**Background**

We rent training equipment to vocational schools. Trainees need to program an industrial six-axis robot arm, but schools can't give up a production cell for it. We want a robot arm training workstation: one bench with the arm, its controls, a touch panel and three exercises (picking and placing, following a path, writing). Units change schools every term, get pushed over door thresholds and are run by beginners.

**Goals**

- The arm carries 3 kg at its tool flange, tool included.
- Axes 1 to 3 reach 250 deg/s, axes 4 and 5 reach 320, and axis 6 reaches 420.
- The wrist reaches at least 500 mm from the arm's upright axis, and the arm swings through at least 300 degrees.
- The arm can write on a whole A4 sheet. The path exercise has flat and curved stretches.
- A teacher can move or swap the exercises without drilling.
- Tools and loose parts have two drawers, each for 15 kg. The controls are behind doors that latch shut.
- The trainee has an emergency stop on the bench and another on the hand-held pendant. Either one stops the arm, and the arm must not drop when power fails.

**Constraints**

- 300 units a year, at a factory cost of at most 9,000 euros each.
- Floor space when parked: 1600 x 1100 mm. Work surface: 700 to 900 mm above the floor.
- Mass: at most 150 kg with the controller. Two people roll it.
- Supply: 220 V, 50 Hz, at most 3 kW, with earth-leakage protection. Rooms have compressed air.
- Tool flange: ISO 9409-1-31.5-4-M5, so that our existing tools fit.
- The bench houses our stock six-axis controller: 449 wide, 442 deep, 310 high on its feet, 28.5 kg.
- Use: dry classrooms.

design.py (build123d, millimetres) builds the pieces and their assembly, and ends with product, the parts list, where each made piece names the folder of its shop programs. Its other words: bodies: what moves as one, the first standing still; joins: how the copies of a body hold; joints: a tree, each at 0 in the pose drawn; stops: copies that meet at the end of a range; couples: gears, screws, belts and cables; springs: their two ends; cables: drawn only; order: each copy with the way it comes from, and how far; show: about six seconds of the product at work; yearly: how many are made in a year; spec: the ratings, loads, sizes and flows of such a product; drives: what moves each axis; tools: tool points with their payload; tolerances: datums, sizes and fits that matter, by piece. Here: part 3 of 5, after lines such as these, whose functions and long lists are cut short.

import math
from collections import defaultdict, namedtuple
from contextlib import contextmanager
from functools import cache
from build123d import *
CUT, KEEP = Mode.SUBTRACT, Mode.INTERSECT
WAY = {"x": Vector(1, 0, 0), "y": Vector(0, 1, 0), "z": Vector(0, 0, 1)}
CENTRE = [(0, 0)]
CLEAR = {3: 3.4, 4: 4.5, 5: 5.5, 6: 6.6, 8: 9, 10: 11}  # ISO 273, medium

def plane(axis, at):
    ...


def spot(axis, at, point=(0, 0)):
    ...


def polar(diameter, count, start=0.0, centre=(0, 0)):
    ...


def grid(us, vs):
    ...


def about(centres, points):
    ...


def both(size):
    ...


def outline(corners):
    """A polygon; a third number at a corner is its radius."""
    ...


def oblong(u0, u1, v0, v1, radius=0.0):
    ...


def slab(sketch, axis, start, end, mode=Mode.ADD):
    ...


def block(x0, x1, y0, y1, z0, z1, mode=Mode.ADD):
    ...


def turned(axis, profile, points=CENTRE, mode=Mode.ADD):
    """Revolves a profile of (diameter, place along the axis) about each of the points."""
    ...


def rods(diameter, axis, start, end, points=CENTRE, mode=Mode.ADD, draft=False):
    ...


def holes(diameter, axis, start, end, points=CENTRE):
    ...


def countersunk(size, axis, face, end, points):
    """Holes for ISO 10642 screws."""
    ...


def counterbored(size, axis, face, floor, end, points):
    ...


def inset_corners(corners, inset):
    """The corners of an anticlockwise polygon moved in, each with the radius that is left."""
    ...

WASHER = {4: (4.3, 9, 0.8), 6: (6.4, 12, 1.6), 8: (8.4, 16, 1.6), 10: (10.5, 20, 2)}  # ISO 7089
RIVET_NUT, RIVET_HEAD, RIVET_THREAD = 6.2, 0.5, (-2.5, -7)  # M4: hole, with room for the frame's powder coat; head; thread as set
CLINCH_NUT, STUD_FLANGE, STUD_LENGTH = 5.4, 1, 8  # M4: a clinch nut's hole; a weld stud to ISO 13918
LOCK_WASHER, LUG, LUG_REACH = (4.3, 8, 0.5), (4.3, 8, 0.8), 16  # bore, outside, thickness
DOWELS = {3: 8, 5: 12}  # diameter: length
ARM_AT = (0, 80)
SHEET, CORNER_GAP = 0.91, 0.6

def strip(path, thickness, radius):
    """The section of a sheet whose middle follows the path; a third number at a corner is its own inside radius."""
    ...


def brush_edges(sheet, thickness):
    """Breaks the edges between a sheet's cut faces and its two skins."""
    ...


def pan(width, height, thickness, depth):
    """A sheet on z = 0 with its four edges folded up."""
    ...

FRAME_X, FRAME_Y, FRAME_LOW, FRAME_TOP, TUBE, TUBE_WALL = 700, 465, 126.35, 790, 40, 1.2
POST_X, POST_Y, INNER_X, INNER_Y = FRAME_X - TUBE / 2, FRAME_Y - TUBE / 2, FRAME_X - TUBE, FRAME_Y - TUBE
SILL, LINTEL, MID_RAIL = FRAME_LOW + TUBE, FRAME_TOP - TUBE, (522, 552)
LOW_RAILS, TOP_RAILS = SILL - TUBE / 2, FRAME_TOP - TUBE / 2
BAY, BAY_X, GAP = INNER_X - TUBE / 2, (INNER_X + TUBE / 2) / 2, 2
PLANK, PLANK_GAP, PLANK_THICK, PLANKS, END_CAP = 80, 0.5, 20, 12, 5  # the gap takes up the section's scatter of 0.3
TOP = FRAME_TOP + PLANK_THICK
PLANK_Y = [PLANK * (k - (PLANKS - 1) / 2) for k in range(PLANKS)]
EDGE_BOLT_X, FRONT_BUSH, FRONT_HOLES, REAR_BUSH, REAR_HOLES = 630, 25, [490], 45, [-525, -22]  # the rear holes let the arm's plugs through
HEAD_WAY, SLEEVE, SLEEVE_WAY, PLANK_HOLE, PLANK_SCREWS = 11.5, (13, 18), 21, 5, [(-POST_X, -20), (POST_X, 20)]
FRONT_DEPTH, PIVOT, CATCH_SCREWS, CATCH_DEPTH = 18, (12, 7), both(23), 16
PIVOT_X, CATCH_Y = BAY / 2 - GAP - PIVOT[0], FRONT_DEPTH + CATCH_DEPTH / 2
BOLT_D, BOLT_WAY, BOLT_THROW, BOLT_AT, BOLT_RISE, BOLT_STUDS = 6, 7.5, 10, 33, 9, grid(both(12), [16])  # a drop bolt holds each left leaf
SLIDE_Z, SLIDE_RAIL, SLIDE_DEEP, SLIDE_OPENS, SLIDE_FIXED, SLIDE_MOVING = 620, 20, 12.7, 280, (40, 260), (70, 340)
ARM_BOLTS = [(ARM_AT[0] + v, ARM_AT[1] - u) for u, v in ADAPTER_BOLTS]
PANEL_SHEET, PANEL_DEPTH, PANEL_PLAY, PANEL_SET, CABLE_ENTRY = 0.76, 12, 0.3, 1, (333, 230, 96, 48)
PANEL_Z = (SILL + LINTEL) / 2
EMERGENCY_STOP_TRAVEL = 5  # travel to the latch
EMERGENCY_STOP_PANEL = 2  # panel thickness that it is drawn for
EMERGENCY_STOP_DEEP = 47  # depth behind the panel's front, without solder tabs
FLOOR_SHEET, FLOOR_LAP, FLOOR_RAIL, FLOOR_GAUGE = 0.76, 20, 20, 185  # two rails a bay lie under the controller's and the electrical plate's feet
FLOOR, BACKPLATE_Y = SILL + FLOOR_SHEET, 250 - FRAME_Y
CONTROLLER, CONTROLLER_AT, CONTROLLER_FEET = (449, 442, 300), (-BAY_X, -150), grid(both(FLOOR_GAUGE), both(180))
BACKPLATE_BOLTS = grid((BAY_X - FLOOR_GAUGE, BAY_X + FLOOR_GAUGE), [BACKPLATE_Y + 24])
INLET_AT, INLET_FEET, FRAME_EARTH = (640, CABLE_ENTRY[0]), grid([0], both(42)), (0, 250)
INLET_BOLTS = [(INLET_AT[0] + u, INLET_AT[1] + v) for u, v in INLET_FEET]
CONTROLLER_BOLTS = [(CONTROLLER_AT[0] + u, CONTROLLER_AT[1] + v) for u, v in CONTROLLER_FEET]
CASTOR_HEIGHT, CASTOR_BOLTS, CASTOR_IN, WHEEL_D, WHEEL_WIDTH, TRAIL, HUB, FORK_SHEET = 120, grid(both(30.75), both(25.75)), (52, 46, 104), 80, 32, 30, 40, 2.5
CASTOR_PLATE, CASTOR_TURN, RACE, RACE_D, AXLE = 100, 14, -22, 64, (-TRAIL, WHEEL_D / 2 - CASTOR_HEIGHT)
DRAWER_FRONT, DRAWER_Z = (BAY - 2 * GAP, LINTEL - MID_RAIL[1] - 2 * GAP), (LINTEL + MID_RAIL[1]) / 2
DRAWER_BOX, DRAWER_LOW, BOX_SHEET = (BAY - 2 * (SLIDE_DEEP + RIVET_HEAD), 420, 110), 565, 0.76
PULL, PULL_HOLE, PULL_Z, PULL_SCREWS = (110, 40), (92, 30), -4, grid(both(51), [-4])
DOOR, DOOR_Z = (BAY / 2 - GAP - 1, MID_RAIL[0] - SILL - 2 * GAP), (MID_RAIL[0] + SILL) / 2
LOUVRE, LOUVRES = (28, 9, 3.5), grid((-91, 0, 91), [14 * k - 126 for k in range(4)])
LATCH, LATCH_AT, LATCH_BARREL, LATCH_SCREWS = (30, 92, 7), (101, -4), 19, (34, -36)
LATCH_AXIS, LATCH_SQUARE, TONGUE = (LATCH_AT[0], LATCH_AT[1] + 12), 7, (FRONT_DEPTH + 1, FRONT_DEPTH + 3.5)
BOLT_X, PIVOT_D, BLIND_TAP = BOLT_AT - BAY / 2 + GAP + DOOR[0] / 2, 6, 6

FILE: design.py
def make_drawer_pull():
    (width, height), (cup, high) = PULL, PULL_HOLE
    with BuildPart() as pull:
        slab(oblong(*both(width / 2), -height / 2, high / 2 + 2, 2), "z", -2, 0)
        for side in both(1):
            slab(outline([(-height / 2, 0), (height / 2, 0), (height / 2, -4, 2), (0, -7, 20), (-height / 2, -4, 2)]), "x", side * (cup / 2 + 1), side * width / 2)
        slab(oblong(*both(cup / 2 - 0.2), *both(high / 2 - 0.2), 3), "z", 0, 15)
        slab(oblong(*both(cup / 2 - 1.5), *both(high / 2 - 1.5), 2), "z", -2, 13.5, CUT)
        block(*both(cup / 2), 7, high / 2, -2, 0)  # the lip that the fingers pull on
        holes(3, "z", 0, -BLIND_TAP, [(u, 0) for u, _ in PULL_SCREWS])
    return pull.part


def louvre_hood(level):
    length, width, height = LOUVRE
    root = [(-length / 2, -width / 2, level), (length / 2, -width / 2, level), (length / 2, width / 2, level), (-length / 2, width / 2, level)]
    ridge = [(height - length / 2, -width / 2, level - height), (length / 2 - height, -width / 2, level - height)]
    sides = (root, [root[0], root[1], ridge[1], ridge[0]], [root[1], root[2], ridge[1]], [root[2], root[3], ridge[0], ridge[1]], [root[3], root[0], ridge[0]])
    return Solid(Shell([Face(Wire.make_polygon(side)) for side in sides])).fix()


def make_door(latched=False):
    """The pivots are at +x on a left leaf, and at -x on a right leaf, which carries the latch."""
    with BuildPart() as door:
        pan(*DOOR, SHEET, FRONT_DEPTH)
        add([Pos(*at) * louvre_hood(0) for at in LOUVRES])
        add([Pos(*at) * louvre_hood(SHEET) for at in LOUVRES], mode=CUT)
        holes(PIVOT_D + 0.3, "y", *both(DOOR[1] / 2), [((PIVOT[0] - DOOR[0] / 2) * (1 if latched else -1), PIVOT[1])])
        if latched:
            holes(LATCH_BARREL + 0.4, "z", 0, SHEET, [LATCH_AXIS])
            holes(CLEAR[4], "z", 0, SHEET, [(LATCH_AT[0], LATCH_AT[1] + v) for v in LATCH_SCREWS])
        else:
            holes(BOLT_D + 1, "y", 0, -DOOR[1] / 2, [(BOLT_X, SHEET + BOLT_RISE)])
    return door.part


def make_latch_door():
    return make_door(latched=True)


BOLT_BASE, BOLT_KNOB = 1.5, 24


def make_drop_bolt_housing():
    """Its back is z = 0, and the door's lower edge y = 0."""
    with BuildPart() as housing:
        slab(oblong(-18, 18, 4, 60, 3), "z", 0, BOLT_BASE)
        slab(oblong(-5, 5, 0, BOLT_RISE + 5, 1), "y", 4, 60)
        holes(BOLT_D + 0.2, "y", 4, 60, [(0, BOLT_RISE)])
        block(-2.2, 2.2, BOLT_KNOB - 2, BOLT_KNOB + BOLT_THROW + 2, BOLT_RISE, BOLT_RISE + 5, CUT)
        for u, v in BOLT_STUDS:  # it slides down onto its studs
            slab(oblong(u - 3, u + 3, -v, v + 3, 2.9), "z", 0, BOLT_BASE, CUT)
    return housing.part


def make_drop_bolt_rod():
    tip = 0.5 - BOLT_THROW
    with BuildPart() as rod:
        turned("y", [(0, tip), (BOLT_D - 2, tip), (BOLT_D, tip + 1.5), (BOLT_D, 48), (0, 48)], [(0, BOLT_RISE)])
        turned("z", [(0, BOLT_RISE), (4, BOLT_RISE), (4, BOLT_RISE + 7), (9, BOLT_RISE + 7), (9, BOLT_RISE + 12, 1.5), (0, BOLT_RISE + 12)], [(0, BOLT_KNOB)])
    return rod.part


def make_latch_housing():
    (width, height, proud), axis = LATCH, [(0, LATCH_AXIS[1] - LATCH_AT[1])]
    with BuildPart() as housing:
        slab(outline([(-width / 2, -height / 2, 14), (width / 2, -height / 2, 14), (width / 2, height / 2, 7), (-width / 2, height / 2, 7)]), "z", -proud, 0)
        fillet(housing.faces().sort_by(Axis.Z)[0].edges(), 2.5)
        for inset, mode in ((0, CUT), (0.8, Mode.ADD)):  # the lever, which springs out and turns the spindle, is drawn fixed in its recess
            slab(oblong(inset - 10, 10 - inset, inset - 8, 30 - inset, 3), "z", -proud, 1 - proud, mode)
        holes(17, "z", -proud, 1.2 - proud, [(0, -22)])  # push button
        rods(15, "z", 0.3 - proud, 2 - proud, [(0, -22)])
        rods(LATCH_BARREL, "z", 0, TONGUE[0] - 0.1, axis)
        holes(10.1, "z", -4, TONGUE[0], axis)
        holes(4, "z", 0, -BLIND_TAP, grid([0], LATCH_SCREWS))
    return housing.part


def make_latch_spindle():
    with BuildPart() as spindle:
        rods(10, "z", -3.9, TONGUE[0])
        block(*both(LATCH_SQUARE / 2), *both(LATCH_SQUARE / 2), TONGUE[0], TONGUE[1] - 0.2)
        holes(5, "z", TONGUE[1], TONGUE[1] - 11)
    return spindle.part


def make_latch_tongue():
    with BuildPart() as tongue:
        slab(oblong(-9, DOOR[0] / 2 - LATCH_AT[0] + 12, -9, 9, 6), "z", *TONGUE)
        block(*both(LATCH_SQUARE / 2 + 0.05), *both(LATCH_SQUARE / 2 + 0.05), *TONGUE, CUT)
    return tongue.part


def make_magnetic_catch():
    with BuildPart() as catch:
        block(-29, 29, 0, CATCH_DEPTH, 0, 3)
        block(-16.5, 16.5, 0, CATCH_DEPTH, 0, 15)
        holes(CLEAR[4], "z", 0, 3, grid(CATCH_SCREWS, [CATCH_DEPTH / 2]))
    return catch.part


def make_slide_cabinet_rail():
    """x runs from the cabinet to the drawer, y back from the front end."""
    with BuildPart() as rail:
        slab(oblong(0, 10.5, -17.5, 17.5, 1), "y", 0, 400)
        block(1.2, 11, 0, 398, -14.5, 14.5, CUT)
        block(1.2, 9.3, 10, 398, -16.3, 16.3, CUT)  # the balls' tracks end in stops
        holes(CLEAR[4], "x", 0, 1.2, grid(SLIDE_FIXED, [0]))
    return rail.part


def make_slide_drawer_rail():
    with BuildPart() as rail:
        block(4, SLIDE_DEEP, 0, 398, -12, 12)
        block(1.3, 9.2, 10 + SLIDE_OPENS, 395, -16.2, 16.2)  # the balls are drawn as bars
        block(1, SLIDE_DEEP - 2, 0, 398, -10.8, 10.8, CUT)
        holes(9, "x", 0, SLIDE_DEEP, grid(SLIDE_FIXED, [0]))
        holes(4, "x", 0, SLIDE_DEEP, grid(SLIDE_MOVING, [0]))
    return rail.part


# T-slot sections: slot 8, for hammer nuts
SLOT, SLOT_LIP, SLOT_PITCH, PORT = [(4, -1), (4, 2), (8.25, 2), (8.25, 4.6), (3.9, 9)], 2, 40, 5
PLANK_PORTS, PLANK_WALL = grid(both(SLOT_PITCH / 2), [5.2]), 1.2


def t_slot(u, v, turn, grow=0.0):
    """A slot whose mouth is at (u, v), and which goes in along +v before it is turned."""
    corners = SLOT + [(-a, b) for a, b in SLOT[::-1]]
    if grow:
        corners = [(a, b if b > SLOT_LIP else -1) for a, b in inset_corners(corners, -grow) if abs(a) > 8 or b > 6]
    return Location((u, v), turn) * outline(corners)


@cache
def plank_section():
    slots = [(-SLOT_PITCH / 2, PLANK_THICK, 180), (SLOT_PITCH / 2, PLANK_THICK, 180), (0, 0, 0), (-PLANK / 2, PLANK_THICK / 2, -90), (PLANK / 2, PLANK_THICK / 2, 90)]
    with BuildSketch() as voids:
        add(oblong(*both(PLANK / 2 - 10.6), PLANK_WALL, PLANK_THICK - PLANK_WALL))
        add([t_slot(*slot, grow=PLANK_WALL) for slot in slots[:3]], mode=CUT)
        add([oblong(u - 4, u + 4, 0, 10) for u, _ in PLANK_PORTS] + [oblong(-0.8, 0.8, 0, PLANK_THICK)], mode=CUT)
    with BuildSketch() as section:
        add(oblong(*both((PLANK - PLANK_GAP) / 2), 0, PLANK_THICK, 0.8))
        add([t_slot(*slot) for slot in slots] + [face for face in voids.faces() if face.area > 20], mode=CUT)
        with Locations(*PLANK_PORTS):
            Circle(PORT / 2, mode=CUT)
    return section.sketch


def make_edge_plank():
    with BuildPart() as plank:
        slab(plank_section(), "x", *both(FRAME_X))
    return plank.part


SLOT_FLOOR, NUT_SINK = PLANK_THICK - SLOT[-1][1], 9


def make_plank():
    """A screw at each end goes down through a slot's floor"""
    with BuildPart() as plank:
        add(make_edge_plank())
        turned("z", [(0, 0), (NUT_SINK, 0), (PLANK_HOLE, (NUT_SINK - PLANK_HOLE) / 2), (PLANK_HOLE, SLOT_FLOOR), (0, SLOT_FLOOR)], PLANK_SCREWS, CUT)
    return plank.part


def make_robot_plank():
    with BuildPart() as plank:
        add(make_plank())
        holes(SLEEVE_WAY, "z", 0, PLANK_THICK, grid({x for x, _ in ARM_BOLTS}, [-SLOT_PITCH / 2]))
    return plank.part


def make_front_cable_plank(hole=FRONT_BUSH, places=FRONT_HOLES):
    with BuildPart() as plank:
        add(make_plank())
        holes(hole, "z", 0, PLANK_THICK, grid(places, [0]))
    return plank.part


def make_rear_cable_plank():
    return make_front_cable_plank(REAR_BUSH, REAR_HOLES)


# The operator's emergency stop stands on a yellow plate beside the touch panel, behind the guard and outside the tool's sweep
STOP_AT, STOP_HOLE, STOP_WELL, STOP_SHEET, STOP_PLATE = (638, PLANK_Y[1] - 8), 22.3, 46, 1.9, (78, 26)  # the plate reaches that far to the left of the button, and that far round it
STOP_SCREWS = grid((-66, -38), [PLANK_Y[1] - SLOT_PITCH / 2 - STOP_AT[1]])


def make_stop_plank():
    with BuildPart() as plank:
        add(make_plank())
        holes(STOP_WELL, "z", 0, PLANK_THICK, [(STOP_AT[0], STOP_AT[1] - PLANK_Y[1])])
    return plank.part


def make_stop_plate():
    length, half = STOP_PLATE
    with BuildPart() as plate:
        slab(outline([(-length, -half, 4), (0, -half), (0, half), (-length, half, 4)]), "z", 0, STOP_SHEET)
        rods(2 * half, "z", 0, STOP_SHEET)
        holes(STOP_HOLE, "z", 0, STOP_SHEET)
        holes(CLEAR[6], "z", 0, STOP_SHEET, STOP_SCREWS)
    return plate.part


def make_end_cap():
    with BuildPart() as cap:
        slab(oblong(*both((PLANK - PLANK_GAP) / 2), 0, PLANK_THICK, 1), "x", 0, END_CAP)
        chamfer(cap.faces().sort_by(Axis.X)[-1].edges(), 0.6)
        rods(PORT + 0.08, "x", -8, 0, PLANK_PORTS)  # their crush ribs are drawn plain
        for side in both(1):  # one peg is flattened, and so takes up the scatter of their distance
            block(-8, 0, PLANK_PORTS[1][0] + side * 1.5, PLANK_PORTS[1][0] + side * 3, 0, PLANK_THICK, CUT)
    return cap.part


def make_cable_bush(hole):
    under, bore = -PLANK_THICK - 0.3, hole - 2.4
    with BuildPart() as bush:
        turned("z", [(bore, under - 2.5), (hole - 0.6, under - 2.5), (hole + 1, under), (hole - 0.2, under), (hole - 0.2, 0), (hole + 6, 0), (hole + 6, 1.5, 1), (bore, 1.5)])
        for slit in ((-hole, hole, -1, 1), (-1, 1, -hole, hole)):
            block(*slit, under - 3, -6, CUT)
    return bush.part


HAMMER_NUT = (16, 7.8, 4.2, 1.6)  # length, width, thickness under the lips, neck


def make_hammer_nut():
    length, width, thick, neck = HAMMER_NUT
    with BuildPart() as nut:
        slab(outline([(-length / 2, 0), (-length / 2, 1.8 - thick), (1.8 - length / 2, -thick), (length / 2 - 1.8, -thick), (length / 2, 1.8 - thick), (length / 2, 0)]), "x", *both(width / 2))
        slab(outline([(-width / 2, -width / 2, 3.5), (width / 2, -width / 2), (width / 2, width / 2, 3.5), (-width / 2, width / 2)]), "z", 0, neck)
        holes(6, "z", -thick, neck)
    return nut.part


# Front guard, about the table's front edge
GUARD_SHEET, GUARD_FRONT, GUARD_BACK, GUARD_PEAK = 0.91, 1.5, 60, 80
GUARD_FLANGE, GUARD_SCREWS, GUARD_SLOT = 550, (-330, 0, 330), 100
GUARD_PATH = [(GUARD_FRONT, 0.4), (GUARD_BACK, GUARD_PEAK, 2.5), (GUARD_BACK, 0)]


def make_guard(brushed=True):
    with BuildPart() as guard:
        slab(strip(GUARD_PATH, GUARD_SHEET, GUARD_SHEET), "x", *both(FRAME_X))
        block(*both(GUARD_FLANGE + 2), GUARD_BACK - 2, GUARD_BACK + 2, 0, 5, CUT)
        slab(strip([(GUARD_BACK, 6), (GUARD_BACK, GUARD_SHEET / 2), (GUARD_SLOT + 12, GUARD_SHEET / 2)], GUARD_SHEET, GUARD_SHEET), "x", *both(GUARD_FLANGE))
        if brushed:
            brush_edges(guard, GUARD_SHEET)
        holes(CLEAR[6], "z", 0, GUARD_SHEET, grid(GUARD_SCREWS, [GUARD_SLOT]))
    return guard.part


def make_guard_end():
    corners = inset_corners([(GUARD_FRONT, 0.4), (GUARD_BACK, 0.4), (GUARD_BACK, GUARD_PEAK, 2.5 + GUARD_SHEET / 2)], GUARD_SHEET / 2 + 0.1)
    with BuildPart() as end:
        slab(outline([(*c, 0.5)[:3] for c in corners]), "x", 0, GUARD_SHEET)
    return end.part


# ---------------------------------------------------------------- the exercise modules
PROFILE, LEG, STAND_WIDTH, STAND_PLATE, SIDE_STAND, FRONT_STAND = 30, 150, 250, 9.53, 330, 480
STAND_RAIL, STAND_TOP, RAIL_Z = STAND_WIDTH - 2 * PROFILE, LEG + STAND_PLATE, (PROFILE / 2, LEG - PROFILE / 2)
RAIL_THREAD = 18
WRITING_AT, PATH_AT, PALLET_AT = (477, 100), (-445, 100), (0, -240)
BRACKET, BRACKET_WALL, BRACKET_SCREWS, BRACKET_FOOT, PLATE_SCREWS = 100, 3, both(38), 20, both(60)
PAPER, TAPE = (230, 310, 0.1), (15, 0.1)  # the tape's width and thickness; it leaves an A4 sheet free
CHEEK_X, CHEEK_WALL, CHEEK_FOOT, CHEEK_SCREWS = 124, 8, (20, 10), both(145)
PATH_SHEET, PATH_HALF, PATH_CORNER, PATH_SCREWS, GROOVE = 3.04, 130, 2, (-150, 20), (1, 0.25)
PATH = [(-178, 31), (42, 31, 25), (102, 85, 83.5), (163.5, 52.3)]  # the plate's middle: flat, a hollow bend, the arch
ARCH_TRACKS, ARCH_SPAN = [18 * k - 45 for k in range(8)], (65, 150)
TRACK_CIRCLE, ARCH_CIRCLE = ((-75, -115), 32), ((-88, 108), 26)
POINTER, POINTER_AT, POINTER_TAP = (5, 12, 32, 0.6), (108, -164), 7  # the point that a tool's centre is taught on: diameter, length of its shank, height, tip
TRACKS = [[polar(110, 5, 90, (35, -95))[2 * k % 5] for k in range(5)], polar(84, 3, 90, (-65, -30)), [(20, -20), (95, -20), (95, 15), (20, 15)]]
PALLET_THICK, BLOCK, BLOCK_PLAY, NEST_DEPTH, NEST_LEAD, NEST_CORNER = 9.53, (28, 58, 15), 0.4, 3, 1, 2.5
PICK_PLATE, PICK_AT, PICK_NESTS = (148, 210), (-144, -5), grid((-42, 0, 42), (-66, 0, 66))
PALLET_PLATE, PALLET_PLATE_AT, STACK_AT, STACK, STACK_PITCH = (280, 210), (97, -5), (8, -12), (8, 2), (31, 61)
STACK_NESTS, CROSSINGS = (grid(*[[STACK_AT[k] + (n - (STACK[k] + more - 1) / 2) * STACK_PITCH[k] for n in range(STACK[k] + more)] for k in (0, 1)]) for more in (0, 1))
PICK_RELIEF, STACK_RELIEF = (6.5, about(PICK_NESTS, grid(both(BLOCK[0] / 2 - 1), both(BLOCK[1] / 2 - 1)))), (9, CROSSINGS)  # round pockets free the blocks' corners
PATH_WINDOW, PALLET_WINDOWS = (-85, 85, -30, 120, 15), [(-85, 75, 95, 193, 15), (-85, 75, -200, 18, 15)]  # they lighten the stands' plates


def plate_screws(size, inset=(9, 12)):
    return grid(both(size[0] / 2 - inset[0]), both(size[1] / 2 - inset[1]))


@cache
def profile_section():
    with BuildSketch() as section:
        RectangleRounded(PROFILE, PROFILE, 2)
        add([t_slot(u, v, 90 * k + 90) for k, (u, v) in enumerate(polar(PROFILE, 4))], mode=CUT)
        add([oblong(u - 1.7, u + 1.7, v - 1.7, v + 1.7, 0.5) for u, v in grid(both(11.7), both(11.7))], mode=CUT)
        Circle(PORT / 2, mode=CUT)
    return section.sketch


def make_stand_leg():
    with BuildPart() as leg:
        slab(profile_section(), "z", 0, LEG)
        counterbored(6, "x", PROFILE / 2, PROFILE / 2 - SLOT[-1][1], -PROFILE / 2, grid([0], RAIL_Z))
    return leg.part

def make_stand_rail():
    with BuildPart() as rail:
        slab(profile_section(), "x", *both(STAND_RAIL / 2))
        for side in both(1):
            holes(6, "x", side * STAND_RAIL / 2, side * (STAND_RAIL / 2 - RAIL_THREAD))
    return rail.part


def make_foot_bracket():
    with BuildPart() as bracket:
        slab(outline([(0, 0), (PROFILE, 0), (PROFILE, BRACKET_WALL), (BRACKET_WALL, BRACKET_WALL), (BRACKET_WALL, PROFILE), (0, PROFILE)]), "x", *both(BRACKET / 2))
        holes(CLEAR[6], "y", 0, BRACKET_WALL, grid(BRACKET_SCREWS, [PROFILE / 2]))
        holes(CLEAR[6], "z", 0, BRACKET_WALL, [(BRACKET_FOOT, PROFILE / 2)])
    return bracket.part


def stand_plate(length):  # the edges of both faces are broken on the router; not modelled
    slab(oblong(*both(STAND_WIDTH / 2), *both(length / 2), 2), "z", 0, STAND_PLATE)
    countersunk(6, "z", STAND_PLATE, 0, grid(PLATE_SCREWS, both((length - PROFILE) / 2)))


def make_writing_plate():
    with BuildPart() as plate:
        stand_plate(SIDE_STAND)
    return plate.part


def cheek_screws():
    return grid(both(CHEEK_X - (CHEEK_WALL + CHEEK_FOOT[0]) / 2), CHEEK_SCREWS)


def make_path_base():
    with BuildPart() as plate:
        stand_plate(SIDE_STAND)
        holes(5, "z", 0, STAND_PLATE, cheek_screws())
        slab(oblong(*PATH_WINDOW), "z", 0, STAND_PLATE, CUT)
    return plate.part


def pallet_screws():
    return [(at[0] + u, at[1] + v) for at, size in ((PICK_AT, PICK_PLATE), (PALLET_PLATE_AT, PALLET_PLATE)) for u, v in plate_screws(size)]


def make_pallet_base():
    with BuildPart() as plate:
        stand_plate(FRONT_STAND)
        holes(5, "z", 0, STAND_PLATE, [(v, -u) for u, v in pallet_screws()])
        for window in PALLET_WINDOWS:
            slab(oblong(*window), "z", 0, STAND_PLATE, CUT)
    return plate.part


def make_paper():
    with BuildPart() as paper:
        block(*both(PAPER[0] / 2), *both(PAPER[1] / 2), 0, PAPER[2])
    return paper.part


def make_paper_tape():
    """Half on the paper, whose edge is x = 0, and half on the plate, which is z = 0."""
    (width, thick), paper = TAPE, PAPER[2]
    with BuildPart() as tape:
        slab(outline([(-width / 2, paper), (0, paper), (0, 0), (width / 2, 0), (width / 2, thick), (thick, thick), (thick, paper + thick), (-width / 2, paper + thick)]), "y", *both(PAPER[1] / 2))
    return tape.part


@cache
def cheek_side():
    with BuildSketch() as side:
        add(oblong(-SIDE_STAND / 2, SIDE_STAND / 2 - 12, 0, 100))
        add(strip(PATH, PATH_SHEET, 0), mode=CUT)
    return side.faces().sort_by(Axis.Y)[0]


def make_path_cheek(side=1):
    """Its outer face is x = 0, and its foot turns in."""
    with BuildPart() as piece:
        slab(cheek_side(), "x", 0, -side * CHEEK_WALL)
        block(0, -side * CHEEK_FOOT[0], -SIDE_STAND / 2, SIDE_STAND / 2 - 12, 0, CHEEK_FOOT[1])
        holes(CLEAR[5], "z", 0, CHEEK_FOOT[1], grid([-side * (CHEEK_WALL + CHEEK_FOOT[0]) / 2], CHEEK_SCREWS))
        holes(4, "z", PATH[0][1], PATH[0][1] - 12, grid([-side * CHEEK_WALL / 2], PATH_SCREWS))
    return piece.part


def make_left_path_cheek():
    return make_path_cheek(-1)


def path_plate_screws():
    return grid(both(CHEEK_X - CHEEK_WALL / 2), PATH_SCREWS)


def make_path_plate(engraved=True, brushed=True):
    face, (width, depth) = PATH[0][1] + PATH_SHEET / 2, GROOVE
    with BuildPart() as plate:
        slab(strip(PATH, PATH_SHEET, 0), "x", *both(PATH_HALF))
        ends = [plate.faces().sort_by(Axis.Y)[k] for k in (0, -1)]
        fillet([corner for end in ends for corner in end.edges().sort_by(SortBy.LENGTH)[:2]], PATH_CORNER)
        if brushed:
            brush_edges(plate, PATH_SHEET)
        holes(CLEAR[4], "z", 0, face, path_plate_screws())
        holes(CLEAR[3], "z", 0, face, [POINTER_AT])
        if engraved:
            turned("z", [(2 * TRACK_CIRCLE[1] + a, face - b) for a, b in ((-width, 0), (-width, depth), (width, depth), (width, 0))], [TRACK_CIRCLE[0]], CUT)
            for a, b in ((a, b) for track in TRACKS for a, b in zip(track, track[1:] + track[:1])):
                slab(strip([a, b], width, 0), "z", face - depth, face, CUT)
            with BuildSketch() as skins:
                add(oblong(*ARCH_SPAN, 0, 100))
                add(strip([(u, v, *[r + depth for r in radius]) for u, v, *radius in PATH], PATH_SHEET - 2 * depth, 0), mode=CUT)
            skin, (centre, radius) = skins.faces().sort_by(Axis.Y)[-1], ARCH_CIRCLE
            for x in ARCH_TRACKS:
                slab(skin, "x", x - width / 2, x + width / 2, CUT)
            with BuildPart(mode=CUT):
                slab(skin, "x", *both(PATH_HALF))
                turned("z", [(2 * radius + a, z) for a, z in ((-width, 0), (width, 0), (width, 100), (-width, 100))], [centre], KEEP)
    return plate.part


def make_pointer():
    diameter, shank_end, height, tip = POINTER
    with BuildPart() as pointer:
        turned("z", [(0, 0), (diameter, 0), (diameter, shank_end), (tip, height), (0, height)])
        holes(3, "z", 0, POINTER_TAP)
    return pointer.part


def nest(grow=0.0):
    """The pocket of one block."""
    return oblong(*both((BLOCK[0] + BLOCK_PLAY) / 2 + grow), *both((BLOCK[1] + BLOCK_PLAY) / 2 + grow), NEST_CORNER + grow)


def nest_plate(size, nests, relief):
    floor = PALLET_THICK - NEST_DEPTH
    with BuildPart() as pocket:
        slab(nest(), "z", floor, PALLET_THICK)
        extrude(plane("z", PALLET_THICK) * nest(NEST_LEAD), -NEST_LEAD, taper=45)  # lead-in
    with BuildPart() as plate:
        block(*both(size[0] / 2), *both(size[1] / 2), 0, PALLET_THICK)
        with Locations(*nests):
            add(pocket.part, mode=CUT)
        holes(relief[0], "z", floor, PALLET_THICK, relief[1])
        countersunk(5, "z", PALLET_THICK, 0, plate_screws(size))
    return plate.part


def make_pick_plate():
    return nest_plate(PICK_PLATE, PICK_NESTS, PICK_RELIEF)


def make_pallet_plate():
    return nest_plate(PALLET_PLATE, STACK_NESTS, STACK_RELIEF)


def make_block():
    with BuildPart() as piece:
        slab(oblong(*both(BLOCK[0] / 2), 0, BLOCK[2], 1), "y", *both(BLOCK[1] / 2))
    return piece.part


# Touch panel: a folded case on a U-shaped stand; the case's outer face is z = 0
HMI_AT, HMI_PIVOT, HMI_LEAN, HMI_CASE, HMI_SHEET, HMI_DEPTH, HMI_EAR = (490, -300), 171, 32, (248, 203), 1.52, 15, 21
HMI_BEZEL, HMI_CUTOUT, HMI_SCREWS = (214, 158, 6), (197, 141), grid(both(103), both(55))  # 7 inch panel, cut-out 197 x 141
HMI_STAND, HMI_STAND_SHEET, HMI_FEET = 46, 3.04, both(90)


def make_panel_case(brushed=True):
    with BuildPart() as case:
        pan(*HMI_CASE, HMI_SHEET, HMI_DEPTH)
        for side in both(1):
            slab(outline([(-26, HMI_DEPTH), (26, HMI_DEPTH), (0, HMI_EAR + 15, 9)]), "x", side * HMI_CASE[0] / 2, side * (HMI_CASE[0] / 2 - HMI_SHEET))
        if brushed:
            brush_edges(case, HMI_SHEET)
        holes(CLEAR[6], "x", *both(HMI_CASE[0] / 2), [(0, HMI_EAR)])
        slab(oblong(*both(HMI_CUTOUT[0] / 2), *both(HMI_CUTOUT[1] / 2), 1), "z", 0, HMI_SHEET, CUT)
        holes(CLEAR[3], "z", 0, HMI_SHEET, HMI_SCREWS)
    return case.part


def make_panel_stand():
    edge, half, middle = (HMI_CASE[0] + HMI_STAND_SHEET) / 2, HMI_STAND / 2, HMI_STAND_SHEET / 2
    with BuildPart() as stand:
        slab(strip([(-edge, HMI_PIVOT + 30), (-edge, middle), (edge, middle), (edge, HMI_PIVOT + 30)], HMI_STAND_SHEET, 4), "y", *both(half))
        slab(outline([(-half, -1), (half, -1), (half, HMI_PIVOT - 14, 10), (0, HMI_PIVOT + 18, 10), (-half, HMI_PIVOT - 14, 10)]), "x", *both(edge + 5), KEEP)
        holes(CLEAR[6], "x", *both(edge + 5), [(0, HMI_PIVOT)])
        holes(CLEAR[6], "z", 0, HMI_STAND_SHEET, grid(HMI_FEET, [0]))
    return stand.part


def panel_front():
    return oblong(-88, 96, -58, 76, 1)


def panel_screen():
    return oblong(-77, 77, -44, 48)


def make_touch_panel():
    width, height, proud = HMI_BEZEL
    with BuildPart() as panel:
        slab(oblong(*both(width / 2), *both(height / 2), 3), "z", -proud, 0)
        slab(oblong(*both(HMI_CUTOUT[0] / 2 - 0.5), *both(HMI_CUTOUT[1] / 2 - 0.5), 3), "z", 0, 38)
        slab(panel_front(), "z", -proud, 1 - proud, CUT)
        holes(3, "z", 0, 1 - proud, HMI_SCREWS)
    return panel.part


def make_panel_front():
    with BuildPart() as front:
        slab(panel_front(), "z", -HMI_BEZEL[2], 1 - HMI_BEZEL[2])
        slab(panel_screen(), "z", -HMI_BEZEL[2], 0, CUT)
    return front.part


def make_panel_screen():
    with BuildPart() as screen:
        slab(panel_screen(), "z", 0.3 - HMI_BEZEL[2], 1 - HMI_BEZEL[2])
    return screen.part


PENDANT, PENDANT_AT = (280, 190, 28), (-522, -232)


def pendant_glass(border=13):
    return oblong(*both(PENDANT[0] / 2 - border), *both(PENDANT[1] / 2 - border), 4)


def make_pendant():
    width, depth, height = PENDANT
    with BuildPart() as pendant:
        slab(oblong(*both(width / 2), *both(depth / 2), 18), "z", 0, height)
        fillet(pendant.faces().sort_by(Axis.Z)[-1].edges(), 4)
        slab(pendant_glass(), "z", height - 1.5, height, CUT)
        rods(16, "y", depth / 2 - 5, depth / 2 + 25, [(25 - width / 2, height / 2 + 4)])  # the cord's gland
    return pendant.part


def make_pendant_screen():
    with BuildPart() as screen:
        slab(pendant_glass(14.2), "z", PENDANT[2] - 1.5, PENDANT[2] - 0.5)
    return screen.part


def make_stop_button():
    face = PENDANT[0] / 2
    with BuildPart() as button:
        turned("x", [(0, face), (16, face), (16, face + 7), (27, face + 7), (27, face + 18, 4), (0, face + 18)], [(PENDANT[1] / 2 - 26, PENDANT[2] / 2)])
    return button.part


# Air supply behind the path module; its bracket's upright is y = 0
AIR_AT, AIR_SHEET, AIR_HALF, AIR_HEIGHT, AIR_SLOT = (-464, 316), 4.76, 26, 210, 24
AIR_FEET, REGULATOR_SCREWS, EJECTOR_SCREWS = both(14), grid(both(14), [192]), grid(both(16), [60])


def make_air_bracket():
    with BuildPart() as bracket:
        slab(strip([(AIR_SHEET / 2, AIR_HEIGHT), (AIR_SHEET / 2, AIR_SHEET / 2), (AIR_SLOT + 14, AIR_SHEET / 2)], AIR_SHEET, AIR_SHEET), "x", *both(AIR_HALF))
        holes(CLEAR[6], "z", 0, AIR_SHEET, grid(AIR_FEET, [AIR_SLOT]))
        holes(CLEAR[4], "y", 0, AIR_SHEET, REGULATOR_SCREWS + EJECTOR_SCREWS)
    return bracket.part


def make_regulator():
    with BuildPart() as regulator:
        slab(oblong(-21, 21, -42, 0, 5), "z", 170, 212)
        turned("z", [(0, 98), (8, 98), (8, 110), (36, 110, 10), (38, 170), (0, 170)], [(0, -21)])  # bowl and drain
        rods(20, "z", 212, 230, [(0, -21)])
        rods(14, "x", -33, 33, [(-21, 190)])  # push-in ports
        holes(4, "y", 0, -9, REGULATOR_SCREWS)
    return regulator.part


def make_regulator_knob():
    with BuildPart() as knob:
        turned("z", [(0, 230), (20, 230), (20, 212), (36, 212), (36, 217), (29, 217), (28, 246, 3), (0, 246)], [(0, -21)])
    return knob.part


def make_ejector():
    with BuildPart() as ejector:
        slab(oblong(-24, 24, 45, 105, 3), "y", AIR_SHEET, AIR_SHEET + 20)
        rods(10, "x", 24, 34, grid([AIR_SHEET + 10], (58, 92)))
        holes(4, "y", AIR_SHEET, AIR_SHEET + 9, EJECTOR_SCREWS)
    return ejector.part


# ---------------------------------------------------------------- the controls in the cabinet
BACKPLATE, BACKPLATE_SHEET, RAIL_LENGTH, DIN_Z, DUCT_Z, RAIL_SCREWS, PLATE_EARTH = (480, 330), 1.9, 440, 175, (55, 295), both(205), (-220, 110)
PLATE_NUTS = grid(RAIL_SCREWS, (DIN_Z, *DUCT_Z)) + [PLATE_EARTH]
DIN_UNITS = {  # width, height, depth, place along the rail
    "Leakage breaker": (36, 85, 70, -170), "Terminal block": (62, 48, 42, -115), "Power supply": (40, 90, 100, -55), "PLC": (110, 100, 75, 35), "Ethernet switch": (45, 100, 75, 125)}


def make_electrical_plate():
    (width, height), middle = BACKPLATE, BACKPLATE_SHEET / 2
    with BuildPart() as plate:
        slab(strip([(middle, height), (middle, middle), (45, middle)], BACKPLATE_SHEET, BACKPLATE_SHEET), "x", *both(width / 2))
        holes(CLEAR[6], "z", 0, BACKPLATE_SHEET, [(x - BAY_X, y - BACKPLATE_Y) for x, y in BACKPLATE_BOLTS])
        holes(CLINCH_NUT, "y", 0, BACKPLATE_SHEET, PLATE_NUTS)
    return plate.part


def make_din_rail():  # EN 60715, 35 x 7.5
    with BuildPart() as rail:
        slab(strip([(-7, -17.5), (-7, -13), (-0.5, -13), (-0.5, 13), (-7, 13), (-7, 17.5)], 1, 0.5), "x", *both(RAIL_LENGTH / 2))
        holes(CLEAR[4], "y", -1, 0, grid(RAIL_SCREWS, [0]))
    return rail.part


def make_wiring_duct():
    with BuildPart() as duct:
        block(*both(RAIL_LENGTH / 2), -40, 0, -12.5, 12.5)
        block(*both(RAIL_LENGTH / 2), -40, -1.5, -11, 11, CUT)
        with Locations((0, -25, 0)):
            with GridLocations(20, 0, 21, 1):
                Box(8, 30, 30, mode=CUT)
        holes(CLEAR[4], "y", -1.5, 0, grid(RAIL_SCREWS, [0]))
    return duct.part


def make_din_unit(width, height, depth, _):
    with BuildPart() as unit:
        slab(outline([(-4, -height / 2), (-4, height / 2), (-0.7 * depth, height / 2), (-0.7 * depth, height / 4), (-depth, height / 4), (-depth, -height / 4), (-0.7 * depth, -height / 4), (-0.7 * depth, -height / 2)]), "x", *both(width / 2))
        block(*both(width / 2), -7.5, -6.5, -17.5, 17.5, CUT)  # its foot clips behind the rail's flanges
        block(*both(width / 2), -7.5, -4, -17, 17, CUT)
        for side in both(1):
            block(*both(width / 2), -22, -4, side * 18.7, side * 20, CUT)
            block(*both(width / 2), -22, -7.5, side * 16.2, side * 17.5, CUT)
        count = width // 12
        holes(5, "y", -0.7 * depth, 5 - 0.7 * depth, grid([12 * (k - (count - 1) / 2) for k in range(count)], both(0.38 * height)))  # screw terminals
    return unit.part


def make_mains_inlet():
    with BuildPart() as inlet:
        slab(oblong(-20, 20, -52, 52, 6), "z", 0, BACKPLATE_SHEET)
        slab(oblong(-20, 20, -30, 30, 4), "z", 0, 92)
        slab(Pos(0, CABLE_ENTRY[1] - FLOOR) * oblong(*both(16.25), *both(12.25), 4), "x", 20, 0, CUT)  # IEC 60320 C20
        holes(CLEAR[6], "z", 0, BACKPLATE_SHEET, INLET_FEET)
    return inlet.part


def make_controller():
    width, depth, height = CONTROLLER
    with BuildPart() as controller:
        slab(oblong(*both(width / 2), 10, 10 + height, 6), "y", *both(depth / 2))
        rods(30, "z", 0, 10, CONTROLLER_FEET)
        holes(6, "z", 0, 14, CONTROLLER_FEET)
        rods(34, "y", depth / 2, depth / 2 + 20, grid(range(-150, 151, 60), [240]))  # sockets
        rods(45, "y", -depth / 2, -depth / 2 - 14, [(160, 250)])  # main switch
        for z in range(50, 200, 20):
            block(-190, 60, -depth / 2, 3 - depth / 2, z, z + 8, CUT)
    return controller.part


# ---------------------------------------------------------------- putting it together
# Every copy is entered with its place, the body that it moves with, and its step in the order of assembly.
PLACES, BODIES, JOINS, JOINTS, STEPS, SCREWS = defaultdict(list), defaultdict(list), [], [], [[]], {}
STANDARD = {"Cap": "ISO4762", "Button": "ISO7380", "Countersunk": "ISO10642", "Set": "ISO4026"}
BODIES["frame"] = []


def facing(way, at, point=(0, 0), turn=0):
    """A place on a feature's plane, with its z along "+x" ... "-z"."""
    return Location(Plane(spot(way[1], at, point), plane(way[1], 0).x_dir, WAY[way[1]] * int(way[0] + "1"))) * Rot(0, 0, turn)


def numbers(vector):
    return [round(n, 4) + 0 for n in vector]


class Seat(namedtuple("Seat", "body place")):
    def at(self, place=Location(), body=None):
        return Seat(body or self.body, self.place * place)

    def on(self, *face, body=None):
        return self.at(facing(*face), body)

    def point(self, *xyz):
        return numbers((self.place * Pos(*xyz)).position)

    def way(self, way, length=1):
        return numbers((Vector(self.point(*WAY[way[1]] * int(way[0] + "1") * 1000)) - self.place.position) * length / 1000)

    def copy(self, piece):
        PLACES[piece].append(self.place)
        BODIES[self.body].append(f"{piece}-{len(PLACES[piece])}")
        return BODIES[self.body][-1]

    def step(self, names, way=None, travel=0):
        STEPS[-1].append({"put": list(names), **({"from": self.way(way), "travel": travel} if way else {})})
        return names

    def put(self, piece, way=None, travel=0):
        return self.step([self.copy(piece)], way, travel)[0]

    def put_all(self, piece, way, at, points, travel, turn=0):
        return self.step([self.on(way, at, point, turn).copy(piece) for point in points], way, travel)

    def screws(self, kind, size, length, way, at, points=CENTRE, *past, lock=""):
        """Screws whose heads bear at that place; they come from that way, past an obstacle if more moves are given."""
        piece = f"{kind} screw M{size}x{length}{lock}"
        SCREWS[piece] = f"{STANDARD[kind]} M{size}x{length}"
        names = [self.on(way, at, point).copy(piece) for point in points]
        STEPS[-1].append({"put": names, "path": [self.way(way, length + 2), *[move if len(move) == 3 else self.way(*move) for move in past if move]]})

    def locked(self, *words):
        """Screws that a drive shakes or a lever turns."""
        self.screws(*words, lock=" with thread lock")

    def joint(self, name, body, way="+z", kind="hinge", **words):
        JOINTS.append({"name": name, "type": kind, "on": self.body, "moves": body, "at": self.point(0, 0, 0), "axis": self.way(way), **words})
        return self.at(body=body)


@contextmanager
def group(name, *path):
    """What is built aside, and then goes in along the path, which is given from its place outward."""
    STEPS.append([])
    yield
    steps = STEPS.pop()
    STEPS[-1] += [{"group": name, "steps": steps}, {"put": ["@" + name], "path": list(path)}]


def join(kind, piece, *others):
    JOINS.extend([piece, other, kind] for other in others)
    return piece


def nuts(seat, size, way, at, points):
    seat.put_all(f"Washer M{size}", way, at, points, 30)
    seat.put_all(f"Nut M{size}", way, at + int(way[0] + "1") * WASHER[size][2], points, 30)


def rivet_nuts(seat, way, face, points, tube):
    for nut in seat.put_all("Rivet nut", way, face, points, 12):
        join("crimp", nut, tube)


def weld_studs(seat, way, face, points, sheet):
    for stud in seat.put_all("Weld stud", way, face, points, 20):
        join("weld", stud, sheet)


def earth_point(seat, *past):
    """A lock washer and a lug, on a face that is z = 0; gives the level over them."""
    for piece, level in (("Lock washer", 0), ("Earth lug", LOCK_WASHER[2])):
        STEPS[-1].append({"put": [seat.at(Pos(0, 0, level)).copy(piece)], "path": [seat.way("+z", 8), *past]})
    return LOCK_WASHER[2] + LUG[2]


def earth_screw(seat):
    seat.screws("Button", 4, 6, "+z", earth_point(seat))


def dowel(seat, pin, way, end, link):
    """Pressed into the link from that way, until its inner end lies at that level."""
    join("press", seat.put_all(f"Dowel {pin[0]}x{DOWELS[pin[0]]}", way, end, pin[1], 15)[0], link)


def hammer_nuts(seat, way, face, points, end, travel, turn=0):
    """Slid into the T-slots of that face from the section's end."""
    return seat.step([seat.on(way, face - int(way[0] + "1") * SLOT_LIP, point, turn).copy("Hammer nut") for point in points], end, travel)


WORLD = Seat("frame", Location())
TABLE = WORLD.at(Pos(0, 0, TOP))


def weld(piece, place, way, *onto):
    return join("weld", WORLD.step([WORLD.at(place).copy(piece)], way, 50)[0], *onto)


def weld_end(side, panel):
    """An end of the frame: two posts, three rails and a panel."""
    x, middle, outward = side * POST_X, (FRAME_LOW + FRAME_TOP) / 2, "+x" if side > 0 else "-x"
    with group(f"{panel.lower()} end", WORLD.way(outward, 60)):
        front = weld("Corner post", Pos(x, -POST_Y, middle), None)
        rails = [weld("Cross rail", Pos(x, 0, LOW_RAILS), "+y", front), weld("Top side rail", Pos(x, 0, TOP_RAILS) * Rot(0, 0, 90 - side * 90), "+y", front)]
        slide = weld("Slide rail", Pos(side * (INNER_X + SLIDE_RAIL / 2), 0, SLIDE_Z) * Rot(0, 90 + side * 90, 0), "+y", front)
        rear = weld("Corner post", Pos(x, POST_Y, middle), "+y", slide, *rails)
        weld(panel, facing("-x" if side > 0 else "+x", side * (FRAME_X - PANEL_SET), (0, PANEL_Z), 180), outward, front, rear, *rails)
    return front, rear, rails[0], slide


def weld_frame():
    """Gives the front sill, and for each bay its mid rail, and its slide rails and front posts from left to right."""
    left, sills, tops, centres = weld_end(-1, "Side panel"), [], [], []
    for side, end, post in zip(both(1), ("Front", "Rear"), left):
        sills.append(weld(f"{end} sill", Pos(0, side * POST_Y, LOW_RAILS), "+x", post))
        centres.append(weld("Centre post", Pos(0, side * POST_Y, PANEL_Z), "+z", sills[-1]))
        tops.append(weld(f"{end} top rail", Pos(0, side * POST_Y, TOP_RAILS), "+z", post, centres[-1]))
    floor_rails = [weld("Floor rail", Pos(bay + x, 0, SILL - FLOOR_RAIL / 2), "-z", *sills) for bay, x in grid(both(BAY_X), both(FLOOR_GAUGE))]
    floor = weld("Floor", Pos(0, 0, SILL), "+z", left[2], *floor_rails)
    weld_studs(WORLD, "+y", -INNER_Y, [FRAME_EARTH], centres[0])
    right = weld_end(1, "Entry panel")
    for piece, *onto in zip(right, (*sills, floor), (*tops, None)):
        join("weld", piece, *filter(None, onto))
    for x in sorted({x for x, _ in ARM_BOLTS}):
        bearer = weld("Robot bearer", Pos(x, 0, TOP_RAILS), "+z", *tops)
        for y in sorted({y for _, y in ARM_BOLTS}):
            weld("Bolt sleeve", Pos(x, y, LINTEL), "+z", bearer)
    bays = []
    for side, (front, rear, cross, outer) in zip(both(1), (left, right)):
        inner = weld("Slide rail", Pos(side * SLIDE_RAIL / 2, 0, SLIDE_Z) * Rot(0, 90 - side * 90, 0), "+x" if side > 0 else "-x", *centres)
        bays.append((weld("Mid rail", Pos(side * BAY_X, -POST_Y, sum(MID_RAIL) / 2), "-y", front, centres[0]), (inner, outer)[::side], (centres[0], front)[::side]))
        for y, post, sill in zip((CASTOR_IN[1] - FRAME_Y, FRAME_Y - CASTOR_IN[2]), (front, rear), sills):
            weld("Castor plate", Pos(side * (FRAME_X - CASTOR_IN[0]), y, CASTOR_HEIGHT) * Rot(0, 0, 90), "-z", post, sill, cross)
    return sills[0], bays


def fit_castor(top, number):
    fork = top.joint(f"swivel {number}", f"castor fork {number}").at(Rot(0, 0, CASTOR_TURN))
    wheel = fork.at(Pos(AXLE[0], 0, AXLE[1])).joint(f"wheel {number}", f"castor wheel {number}", "+y")
    top.step([top.copy("Castor top"), fork.copy("Castor fork"), fork.at(body=wheel.body).copy("Castor wheel")], "-z", 20)
    for way, points in (("-y", CASTOR_BOLTS[::2]), ("+y", CASTOR_BOLTS[1::2])):
        top.step([top.on("-z", -FORK_SHEET, point).copy("Washer M6") for point in points], way, 40)
        top.screws("Cap", 6, 10, "-z", -FORK_SHEET - WASHER[6][2], points, (way, 40))


CONTROLS = WORLD.at(Pos(BAY_X, BACKPLATE_Y, FLOOR))
PLATE_STUD, FRAME_STUD = CONTROLS.on("-y", 0, PLATE_EARTH), WORLD.on("+y", STUD_FLANGE - INNER_Y, FRAME_EARTH)
CABINET, INLET, FIXED_STOP = WORLD.at(Pos(*CONTROLLER_AT, FLOOR)), WORLD.at(Pos(*INLET_AT, FLOOR)), TABLE.at(Pos(*STOP_AT, STOP_SHEET))


def fit_fixed_stop():
    head = FIXED_STOP.joint("fixed stop", "fixed stop", "-z", "slide", range=[0, EMERGENCY_STOP_TRAVEL], holds_by=["Emergency stop head-1", "Emergency stop body-1"])
    with group("fixed stop", WORLD.way("+z", EMERGENCY_STOP_DEEP + 5)):
        FIXED_STOP.at(Pos(0, 0, -STOP_SHEET)).put("Stop plate")
        FIXED_STOP.step([FIXED_STOP.copy("Emergency stop body"), head.copy("Emergency stop head")], "+z", 20)
        FIXED_STOP.at(Pos(0, 0, EMERGENCY_STOP_PANEL - STOP_SHEET)).put("Emergency stop nut", "-z", 20)
        FIXED_STOP.put("Emergency stop contacts", "-z", 20)
    FIXED_STOP.screws("Button", 6, 8, "+z", 0, STOP_SCREWS)


def fit_controls():
    FRAME_STUD.at(Pos(0, 0, earth_point(FRAME_STUD, WORLD.way("+x", 60), WORLD.way("-y", 100)))).put("Nut M4", "+z", 8)
    with group("controls", WORLD.way("+z", 5), WORLD.way("-y", 400)):
        plate = CONTROLS.put("Electrical plate")
        for nut in CONTROLS.put_all("Clinch nut", "+y", BACKPLATE_SHEET, PLATE_NUTS, 10):
            join("press", nut, plate)
        rail = CONTROLS.at(Pos(0, 0, DIN_Z)).put("DIN rail", "-y", 20)
        CONTROLS.screws("Button", 4, 6, "-y", -1, grid(RAIL_SCREWS, [DIN_Z]))
        for name, sizes in DIN_UNITS.items():
            join("snap", CONTROLS.at(Pos(sizes[3], 0, DIN_Z)).put(name, "-y", 20), rail)
        for z in DUCT_Z:
            CONTROLS.at(Pos(0, 0, z)).put("Wiring duct", "-y", 20)
        CONTROLS.screws("Button", 4, 6, "-y", -1.5, grid(RAIL_SCREWS, DUCT_Z))
        earth_screw(PLATE_STUD)
    INLET.put("Mains inlet", "+z", 20)
    join("snap", WORLD.on("-x", FRAME_X - PANEL_SET, (0, PANEL_Z), 180).put("Entry grommet", "-z", 10), "Entry panel-1")
    CABINET.put("Robot controller", "-y", 600)
    WORLD.screws("Cap", 6, 12, "-z", SILL, INLET_BOLTS)
    WORLD.screws("Cap", 6, 12, "-z", SILL - TUBE_WALL, BACKPLATE_BOLTS + CONTROLLER_BOLTS, ("-z", FLOOR_RAIL))
    nuts(WORLD, 6, "+z", FLOOR + BACKPLATE_SHEET, BACKPLATE_BOLTS + INLET_BOLTS)


STOPS = []


def fit_drawer(name, x, tubes):
    WORLD.at(Pos(x, -FRAME_Y, SLIDE_Z)).joint(name, name, "-y", "slide", range=[0, SLIDE_OPENS])
    sides = [WORLD.at(Pos(x + side * (BAY / 2 - RIVET_HEAD), -INNER_Y, SLIDE_Z) * Rot(0, 90 + side * 90, 0)) for side in both(1)]
    for side, tube in zip(sides, tubes):
        rivet_nuts(side, "+x", -RIVET_HEAD, grid(SLIDE_FIXED, [0]), tube)
        rails = side.step([side.copy("Slide cabinet rail"), side.at(body=name).copy("Slide drawer rail")], "+x", 20)
        side.screws("Button", 4, 10, "+x", 1.2, grid(SLIDE_FIXED, [0]), ("+x", 20))
    STOPS.extend({"joint": name, "at": at, "between": rails} for at in (0, SLIDE_OPENS))
    with group(name, WORLD.way("-y", DRAWER_BOX[1] + 20)):
        front = WORLD.on("+y", -FRAME_Y, (x, DRAWER_Z), 180, body=name)
        sheet = front.put("Drawer front")
        box = join("weld", WORLD.at(Pos(x, SHEET - FRAME_Y, DRAWER_LOW), name).put("Drawer box", "+y", 30), sheet)
        front.at(Pos(0, PULL_Z)).put("Drawer pull", "-z", 20)
        front.screws("Button", 3, 6, "+z", SHEET, PULL_SCREWS, ("+z", 40))
        if x > 0:
            pen = WORLD.on("+x", x, (120 - FRAME_Y, DRAWER_LOW + BOX_SHEET + 6), body=name)
            join("rests", WORLD.step([pen.copy("Pen")], "+z", DRAWER_BOX[2])[0], box)
    for side in sides:
        side.at(body=name).screws("Button", 4, 6, "+x", SLIDE_DEEP + BOX_SHEET, grid(SLIDE_MOVING, [0]))


DOOR_OPENS, DOOR_WASHER, PIVOT_SLEEVE = 130.7, (7.2, 12, GAP), (4.2, PIVOT_D, 4)  # an open leaf lies against its post; it turns on sleeves that are screwed down on the rivet nuts


def fit_latch(bay, leaf):
    cam = leaf.at(Pos(*LATCH_AXIS), f"{bay} latch cam")
    lock = leaf.step([leaf.at(Pos(*LATCH_AT)).copy("Latch housing"), cam.copy("Latch spindle")], "-z", 30)
    cam.at(body=leaf.body).joint(f"{bay} latch", cam.body, range=[0, 90], holds_by=lock)
    cam.put("Latch tongue", "+z", 10)
    cam.locked("Button", 5, 8, "+z", TONGUE[1])
    leaf.screws("Button", 4, 6, "+z", SHEET, [(LATCH_AT[0], LATCH_AT[1] + v) for v in LATCH_SCREWS])


def fit_drop_bolt(name, back):
    """Behind the hung leaf, from above."""
    bolt, way_in = [back.copy("Drop bolt housing"), back.at(body=name).copy("Drop bolt rod")], [back.way("+z", 45), back.way("+y", FRAME_TOP)]
    back.joint(name, name, "+y", "slide", range=[0, BOLT_THROW], holds_by=bolt)
    STOPS.extend({"joint": name, "at": at, "between": bolt} for at in (0, BOLT_THROW))
    STEPS[-1].append({"put": bolt, "path": [back.way("+y", 18), *way_in]})
    for piece, level in (("Washer M4", BOLT_BASE), ("Nut M4", BOLT_BASE + WASHER[4][2])):
        STEPS[-1].append({"put": [back.on("+z", level, stud).copy(piece) for stud in BOLT_STUDS], "path": way_in})


def fit_doors(bay, x, sill, mid_rail, posts):
    pivots, screws = [(x + u, PIVOT[1] - FRAME_Y) for u in both(PIVOT_X)], [(x + u, CATCH_Y - FRAME_Y) for u in CATCH_SCREWS]
    rivet_nuts(WORLD, "+z", SILL, pivots + screws, sill)
    rivet_nuts(WORLD, "-z", MID_RAIL[0], pivots, mid_rail)
    magnet = WORLD.at(Pos(x, FRONT_DEPTH - FRAME_Y, SILL + RIVET_HEAD)).put("Magnetic catch", "+z", 20)
    WORLD.screws("Button", 4, 10, "+z", SILL + RIVET_HEAD + 3, screws)
    for side, piece, pivot, post in zip((1, -1), ("Latch door", "Door"), pivots[::-1], posts[::-1]):
        name = f"{bay} {piece.lower()}"
        leaf = WORLD.on("+y", -FRAME_Y, (x + side * (BAY / 2 - GAP - DOOR[0] / 2), DOOR_Z), 180, body=name)
        freed = {f"{bay} latch": 90} if side > 0 else {f"{bay} drop bolt": BOLT_THROW}
        WORLD.at(Pos(*pivot, SILL)).joint(name, name, "+z" if side > 0 else "-z", range=[0, DOOR_OPENS], holds_by="hand", after=freed)
        WORLD.put_all("Door washer", "+z", SILL, [pivot], 20)
        with group(name, WORLD.way("-y", 40)):
            door = leaf.put(piece)
            if side > 0:
                fit_latch(bay, leaf)
            else:
                back = leaf.at(Pos(BOLT_X, -DOOR[1] / 2, SHEET))
                weld_studs(back, "+z", 0, BOLT_STUDS, door)
        STOPS.extend({"joint": name, "at": at, "between": [door, other]} for at, other in ((0, magnet), (DOOR_OPENS, post)))
        for way, z in (("+z", SILL + RIVET_HEAD), ("-z", MID_RAIL[0] - RIVET_HEAD)):
            pin = WORLD.on(way, z, pivot)
            STEPS[-1].append({"put": [pin.copy("Pivot sleeve")], "path": [pin.way("+z", 14), WORLD.way("+y", 60)]})
            pin.locked("Button", 4, 12, "+z", PIVOT_SLEEVE[2], CENTRE, ("+y", 60) if way == "+z" else ("-y", 60))
    fit_drop_bolt(f"{bay} drop bolt", back)


def stand_seat(at, turn=0):
    return TABLE.at(Pos(*at) * Rot(0, 0, turn))


STANDS = {"Writing plate": (stand_seat(WRITING_AT), SIDE_STAND), "Path base": (stand_seat(PATH_AT), SIDE_STAND), "Pallet base": (stand_seat(PALLET_AT, 90), FRONT_STAND)}
GUARD, HMI, AIR = TABLE.at(Pos(0, -PLANK * PLANKS / 2)), TABLE.at(Pos(*HMI_AT)), TABLE.at(Pos(*AIR_AT))
SCREEN = HMI.at(Pos(0, 0, HMI_PIVOT) * Rot(-HMI_LEAN, 0, 0)).on("+y", -HMI_EAR, (0, 0), 180)
FRONT_CABLES, REAR_CABLES = PLANK_Y[3], PLANK_Y[10]


def stand_ends(seat, length):
    """Both trestles of a stand, each with y pointing inward from its middle."""
    return [seat.at(Rot(0, 0, turn) * Pos(0, (PROFILE - length) / 2)) for turn in (0, 180)]

def lay_top():
    feet = [end.point(BRACKET_FOOT, PROFILE, 0) for stand in STANDS.values() for end in stand_ends(*stand)]
    feet += [GUARD.point(x, GUARD_SLOT, 0) for x in GUARD_SCREWS] + [HMI.point(x, 0, 0) for x in HMI_FEET] + [AIR.point(x, AIR_SLOT, 0) for x in AIR_FEET] + [FIXED_STOP.point(*at, 0) for at in STOP_SCREWS]
    edges, robot = (PLANK_Y[0], PLANK_Y[-1]), {y + math.copysign(SLOT_PITCH / 2, y - ARM_AT[1]): 180 * (y < ARM_AT[1]) for _, y in ARM_BOLTS}
    kinds = dict.fromkeys(edges, "Edge plank") | dict.fromkeys(robot, "Robot plank") | {PLANK_Y[1]: "Stop plank", FRONT_CABLES: "Front cable plank", REAR_CABLES: "Rear cable plank"}
    for copy, point in enumerate(PLANK_SCREWS, 1):
        rivet_nuts(WORLD, "+z", FRAME_TOP, about(grid([0], PLANK_Y[1:-1]), [point]), f"Top side rail-{copy}")
    for k, y in enumerate(PLANK_Y):
        seat = WORLD.at(Pos(0, y, FRAME_TOP))
        with group(f"plank {k + 1}", WORLD.way("+z", 30)):
            plank = seat.at(Rot(0, 0, robot.get(y, 0))).put(kinds.get(y, "Plank"))
            if y in edges:
                hammer_nuts(seat, "-z", 0, grid(both(EDGE_BOLT_X), [0]), "+x", 2 * FRAME_X)
            if above := [(u, v - y) for u, v, _ in feet if abs(v - y) < PLANK / 2]:
                hammer_nuts(seat, "+z", PLANK_THICK, above, "+x", 2 * FRAME_X)
            for turn in (0, 180):
                join("press", seat.at(Rot(0, 0, turn) * Pos(FRAME_X, 0)).put("End cap", "+x", 12), plank)
            size, places = {FRONT_CABLES: (FRONT_BUSH, FRONT_HOLES), REAR_CABLES: (REAR_BUSH, REAR_HOLES)}.get(y, (0, []))
            for x in places:
                join("snap", seat.at(Pos(x, 0, PLANK_THICK)).put(f"Cable bush {size}", "+z", 25), plank)
    WORLD.screws("Cap", 4, 20, "+z", FRAME_TOP + SLOT_FLOOR, about(grid([0], PLANK_Y[1:-1]), PLANK_SCREWS))
    WORLD.screws("Cap", 6, 8, "-z", FRAME_TOP - TUBE_WALL, grid(both(EDGE_BOLT_X), edges), ("-z", TUBE + 5))


def fit_stand(plate):
    seat, length = STANDS[plate]
    for k, end in enumerate(stand_ends(seat, length)):
        with group(f"{plate.lower()} trestle {k + 1}", WORLD.way("+z", 20)):
            end.at(Pos(0, 0, RAIL_Z[0])).put("Stand rail")
            hammer_nuts(end, "+y", PROFILE / 2, grid(BRACKET_SCREWS, [RAIL_Z[0]]), "+x", STAND_RAIL)
            left, right = (end.at(Rot(0, 0, turn) * Pos((STAND_WIDTH - PROFILE) / 2, 0)) for turn in (180, 0))
            left.put("Stand leg", "+x", 20)
            end.at(Pos(0, 0, RAIL_Z[1])).put("Stand rail", "+x", 20)
            hammer_nuts(end, "+z", LEG, grid(PLATE_SCREWS, [0]), "+x", STAND_RAIL)
            right.put("Stand leg", "+x", 20)
            for leg in (left, right):
                leg.screws("Cap", 6, 35, "+x", PROFILE / 2 - SLOT[-1][1], grid([0], RAIL_Z))
            end.at(Pos(0, PROFILE / 2)).put("Foot bracket", "+y", 20)
            end.screws("Cap", 6, 10, "+y", PROFILE / 2 + BRACKET_WALL, grid(BRACKET_SCREWS, [RAIL_Z[0]]))
        end.screws("Cap", 6, 10, "+z", BRACKET_WALL, [(BRACKET_FOOT, PROFILE)])
    name = seat.at(Pos(0, 0, LEG)).put(plate, "+z", 20)
    seat.screws("Countersunk", 6, 16, "+z", STAND_TOP, grid(PLATE_SCREWS, both((length - PROFILE) / 2)))
    return name


def fit_modules():
    plate, desk = fit_stand("Writing plate"), TABLE.at(Pos(*WRITING_AT, STAND_TOP))
    paper = join("rests", desk.put("Paper", "+z", 10), plate)
    for turn in (0, 180):
        join("glue", desk.at(Rot(0, 0, turn) * Pos(PAPER[0] / 2, 0)).put("Paper tape", "+z", 10), plate, paper)

    fit_stand("Path base")
    desk = TABLE.at(Pos(*PATH_AT, STAND_TOP))
    for x, piece in zip(both(CHEEK_X), ("Left path cheek", "Path cheek")):
        desk.at(Pos(x, 0)).put(piece, "+z", 20)
    desk.screws("Cap", 5, 16, "+z", CHEEK_FOOT[1], cheek_screws())
    with group("path plate", WORLD.way("+z", 80)):
        desk.put("Path plate")
        desk.put_all("Pointer", "+z", PATH[0][1] + PATH_SHEET / 2, [POINTER_AT], 10)
        desk.locked("Button", 3, 8, "-z", PATH[0][1] - PATH_SHEET / 2, [POINTER_AT])
    desk.screws("Button", 4, 10, "+z", PATH[0][1] + PATH_SHEET / 2, path_plate_screws())

    fit_stand("Pallet base")
    desk = TABLE.at(Pos(*PALLET_AT, STAND_TOP))
    desk.at(Pos(*PICK_AT)).put("Pick plate", "+z", 20)
    pallet = desk.at(Pos(*PALLET_PLATE_AT))
    plate = pallet.put("Pallet plate", "+z", 20)
    desk.screws("Countersunk", 5, 16, "+z", PALLET_THICK, pallet_screws())
    for piece in pallet.put_all("Block", "+z", PALLET_THICK - NEST_DEPTH, STACK_NESTS, 10):
        join("rests", piece, plate)
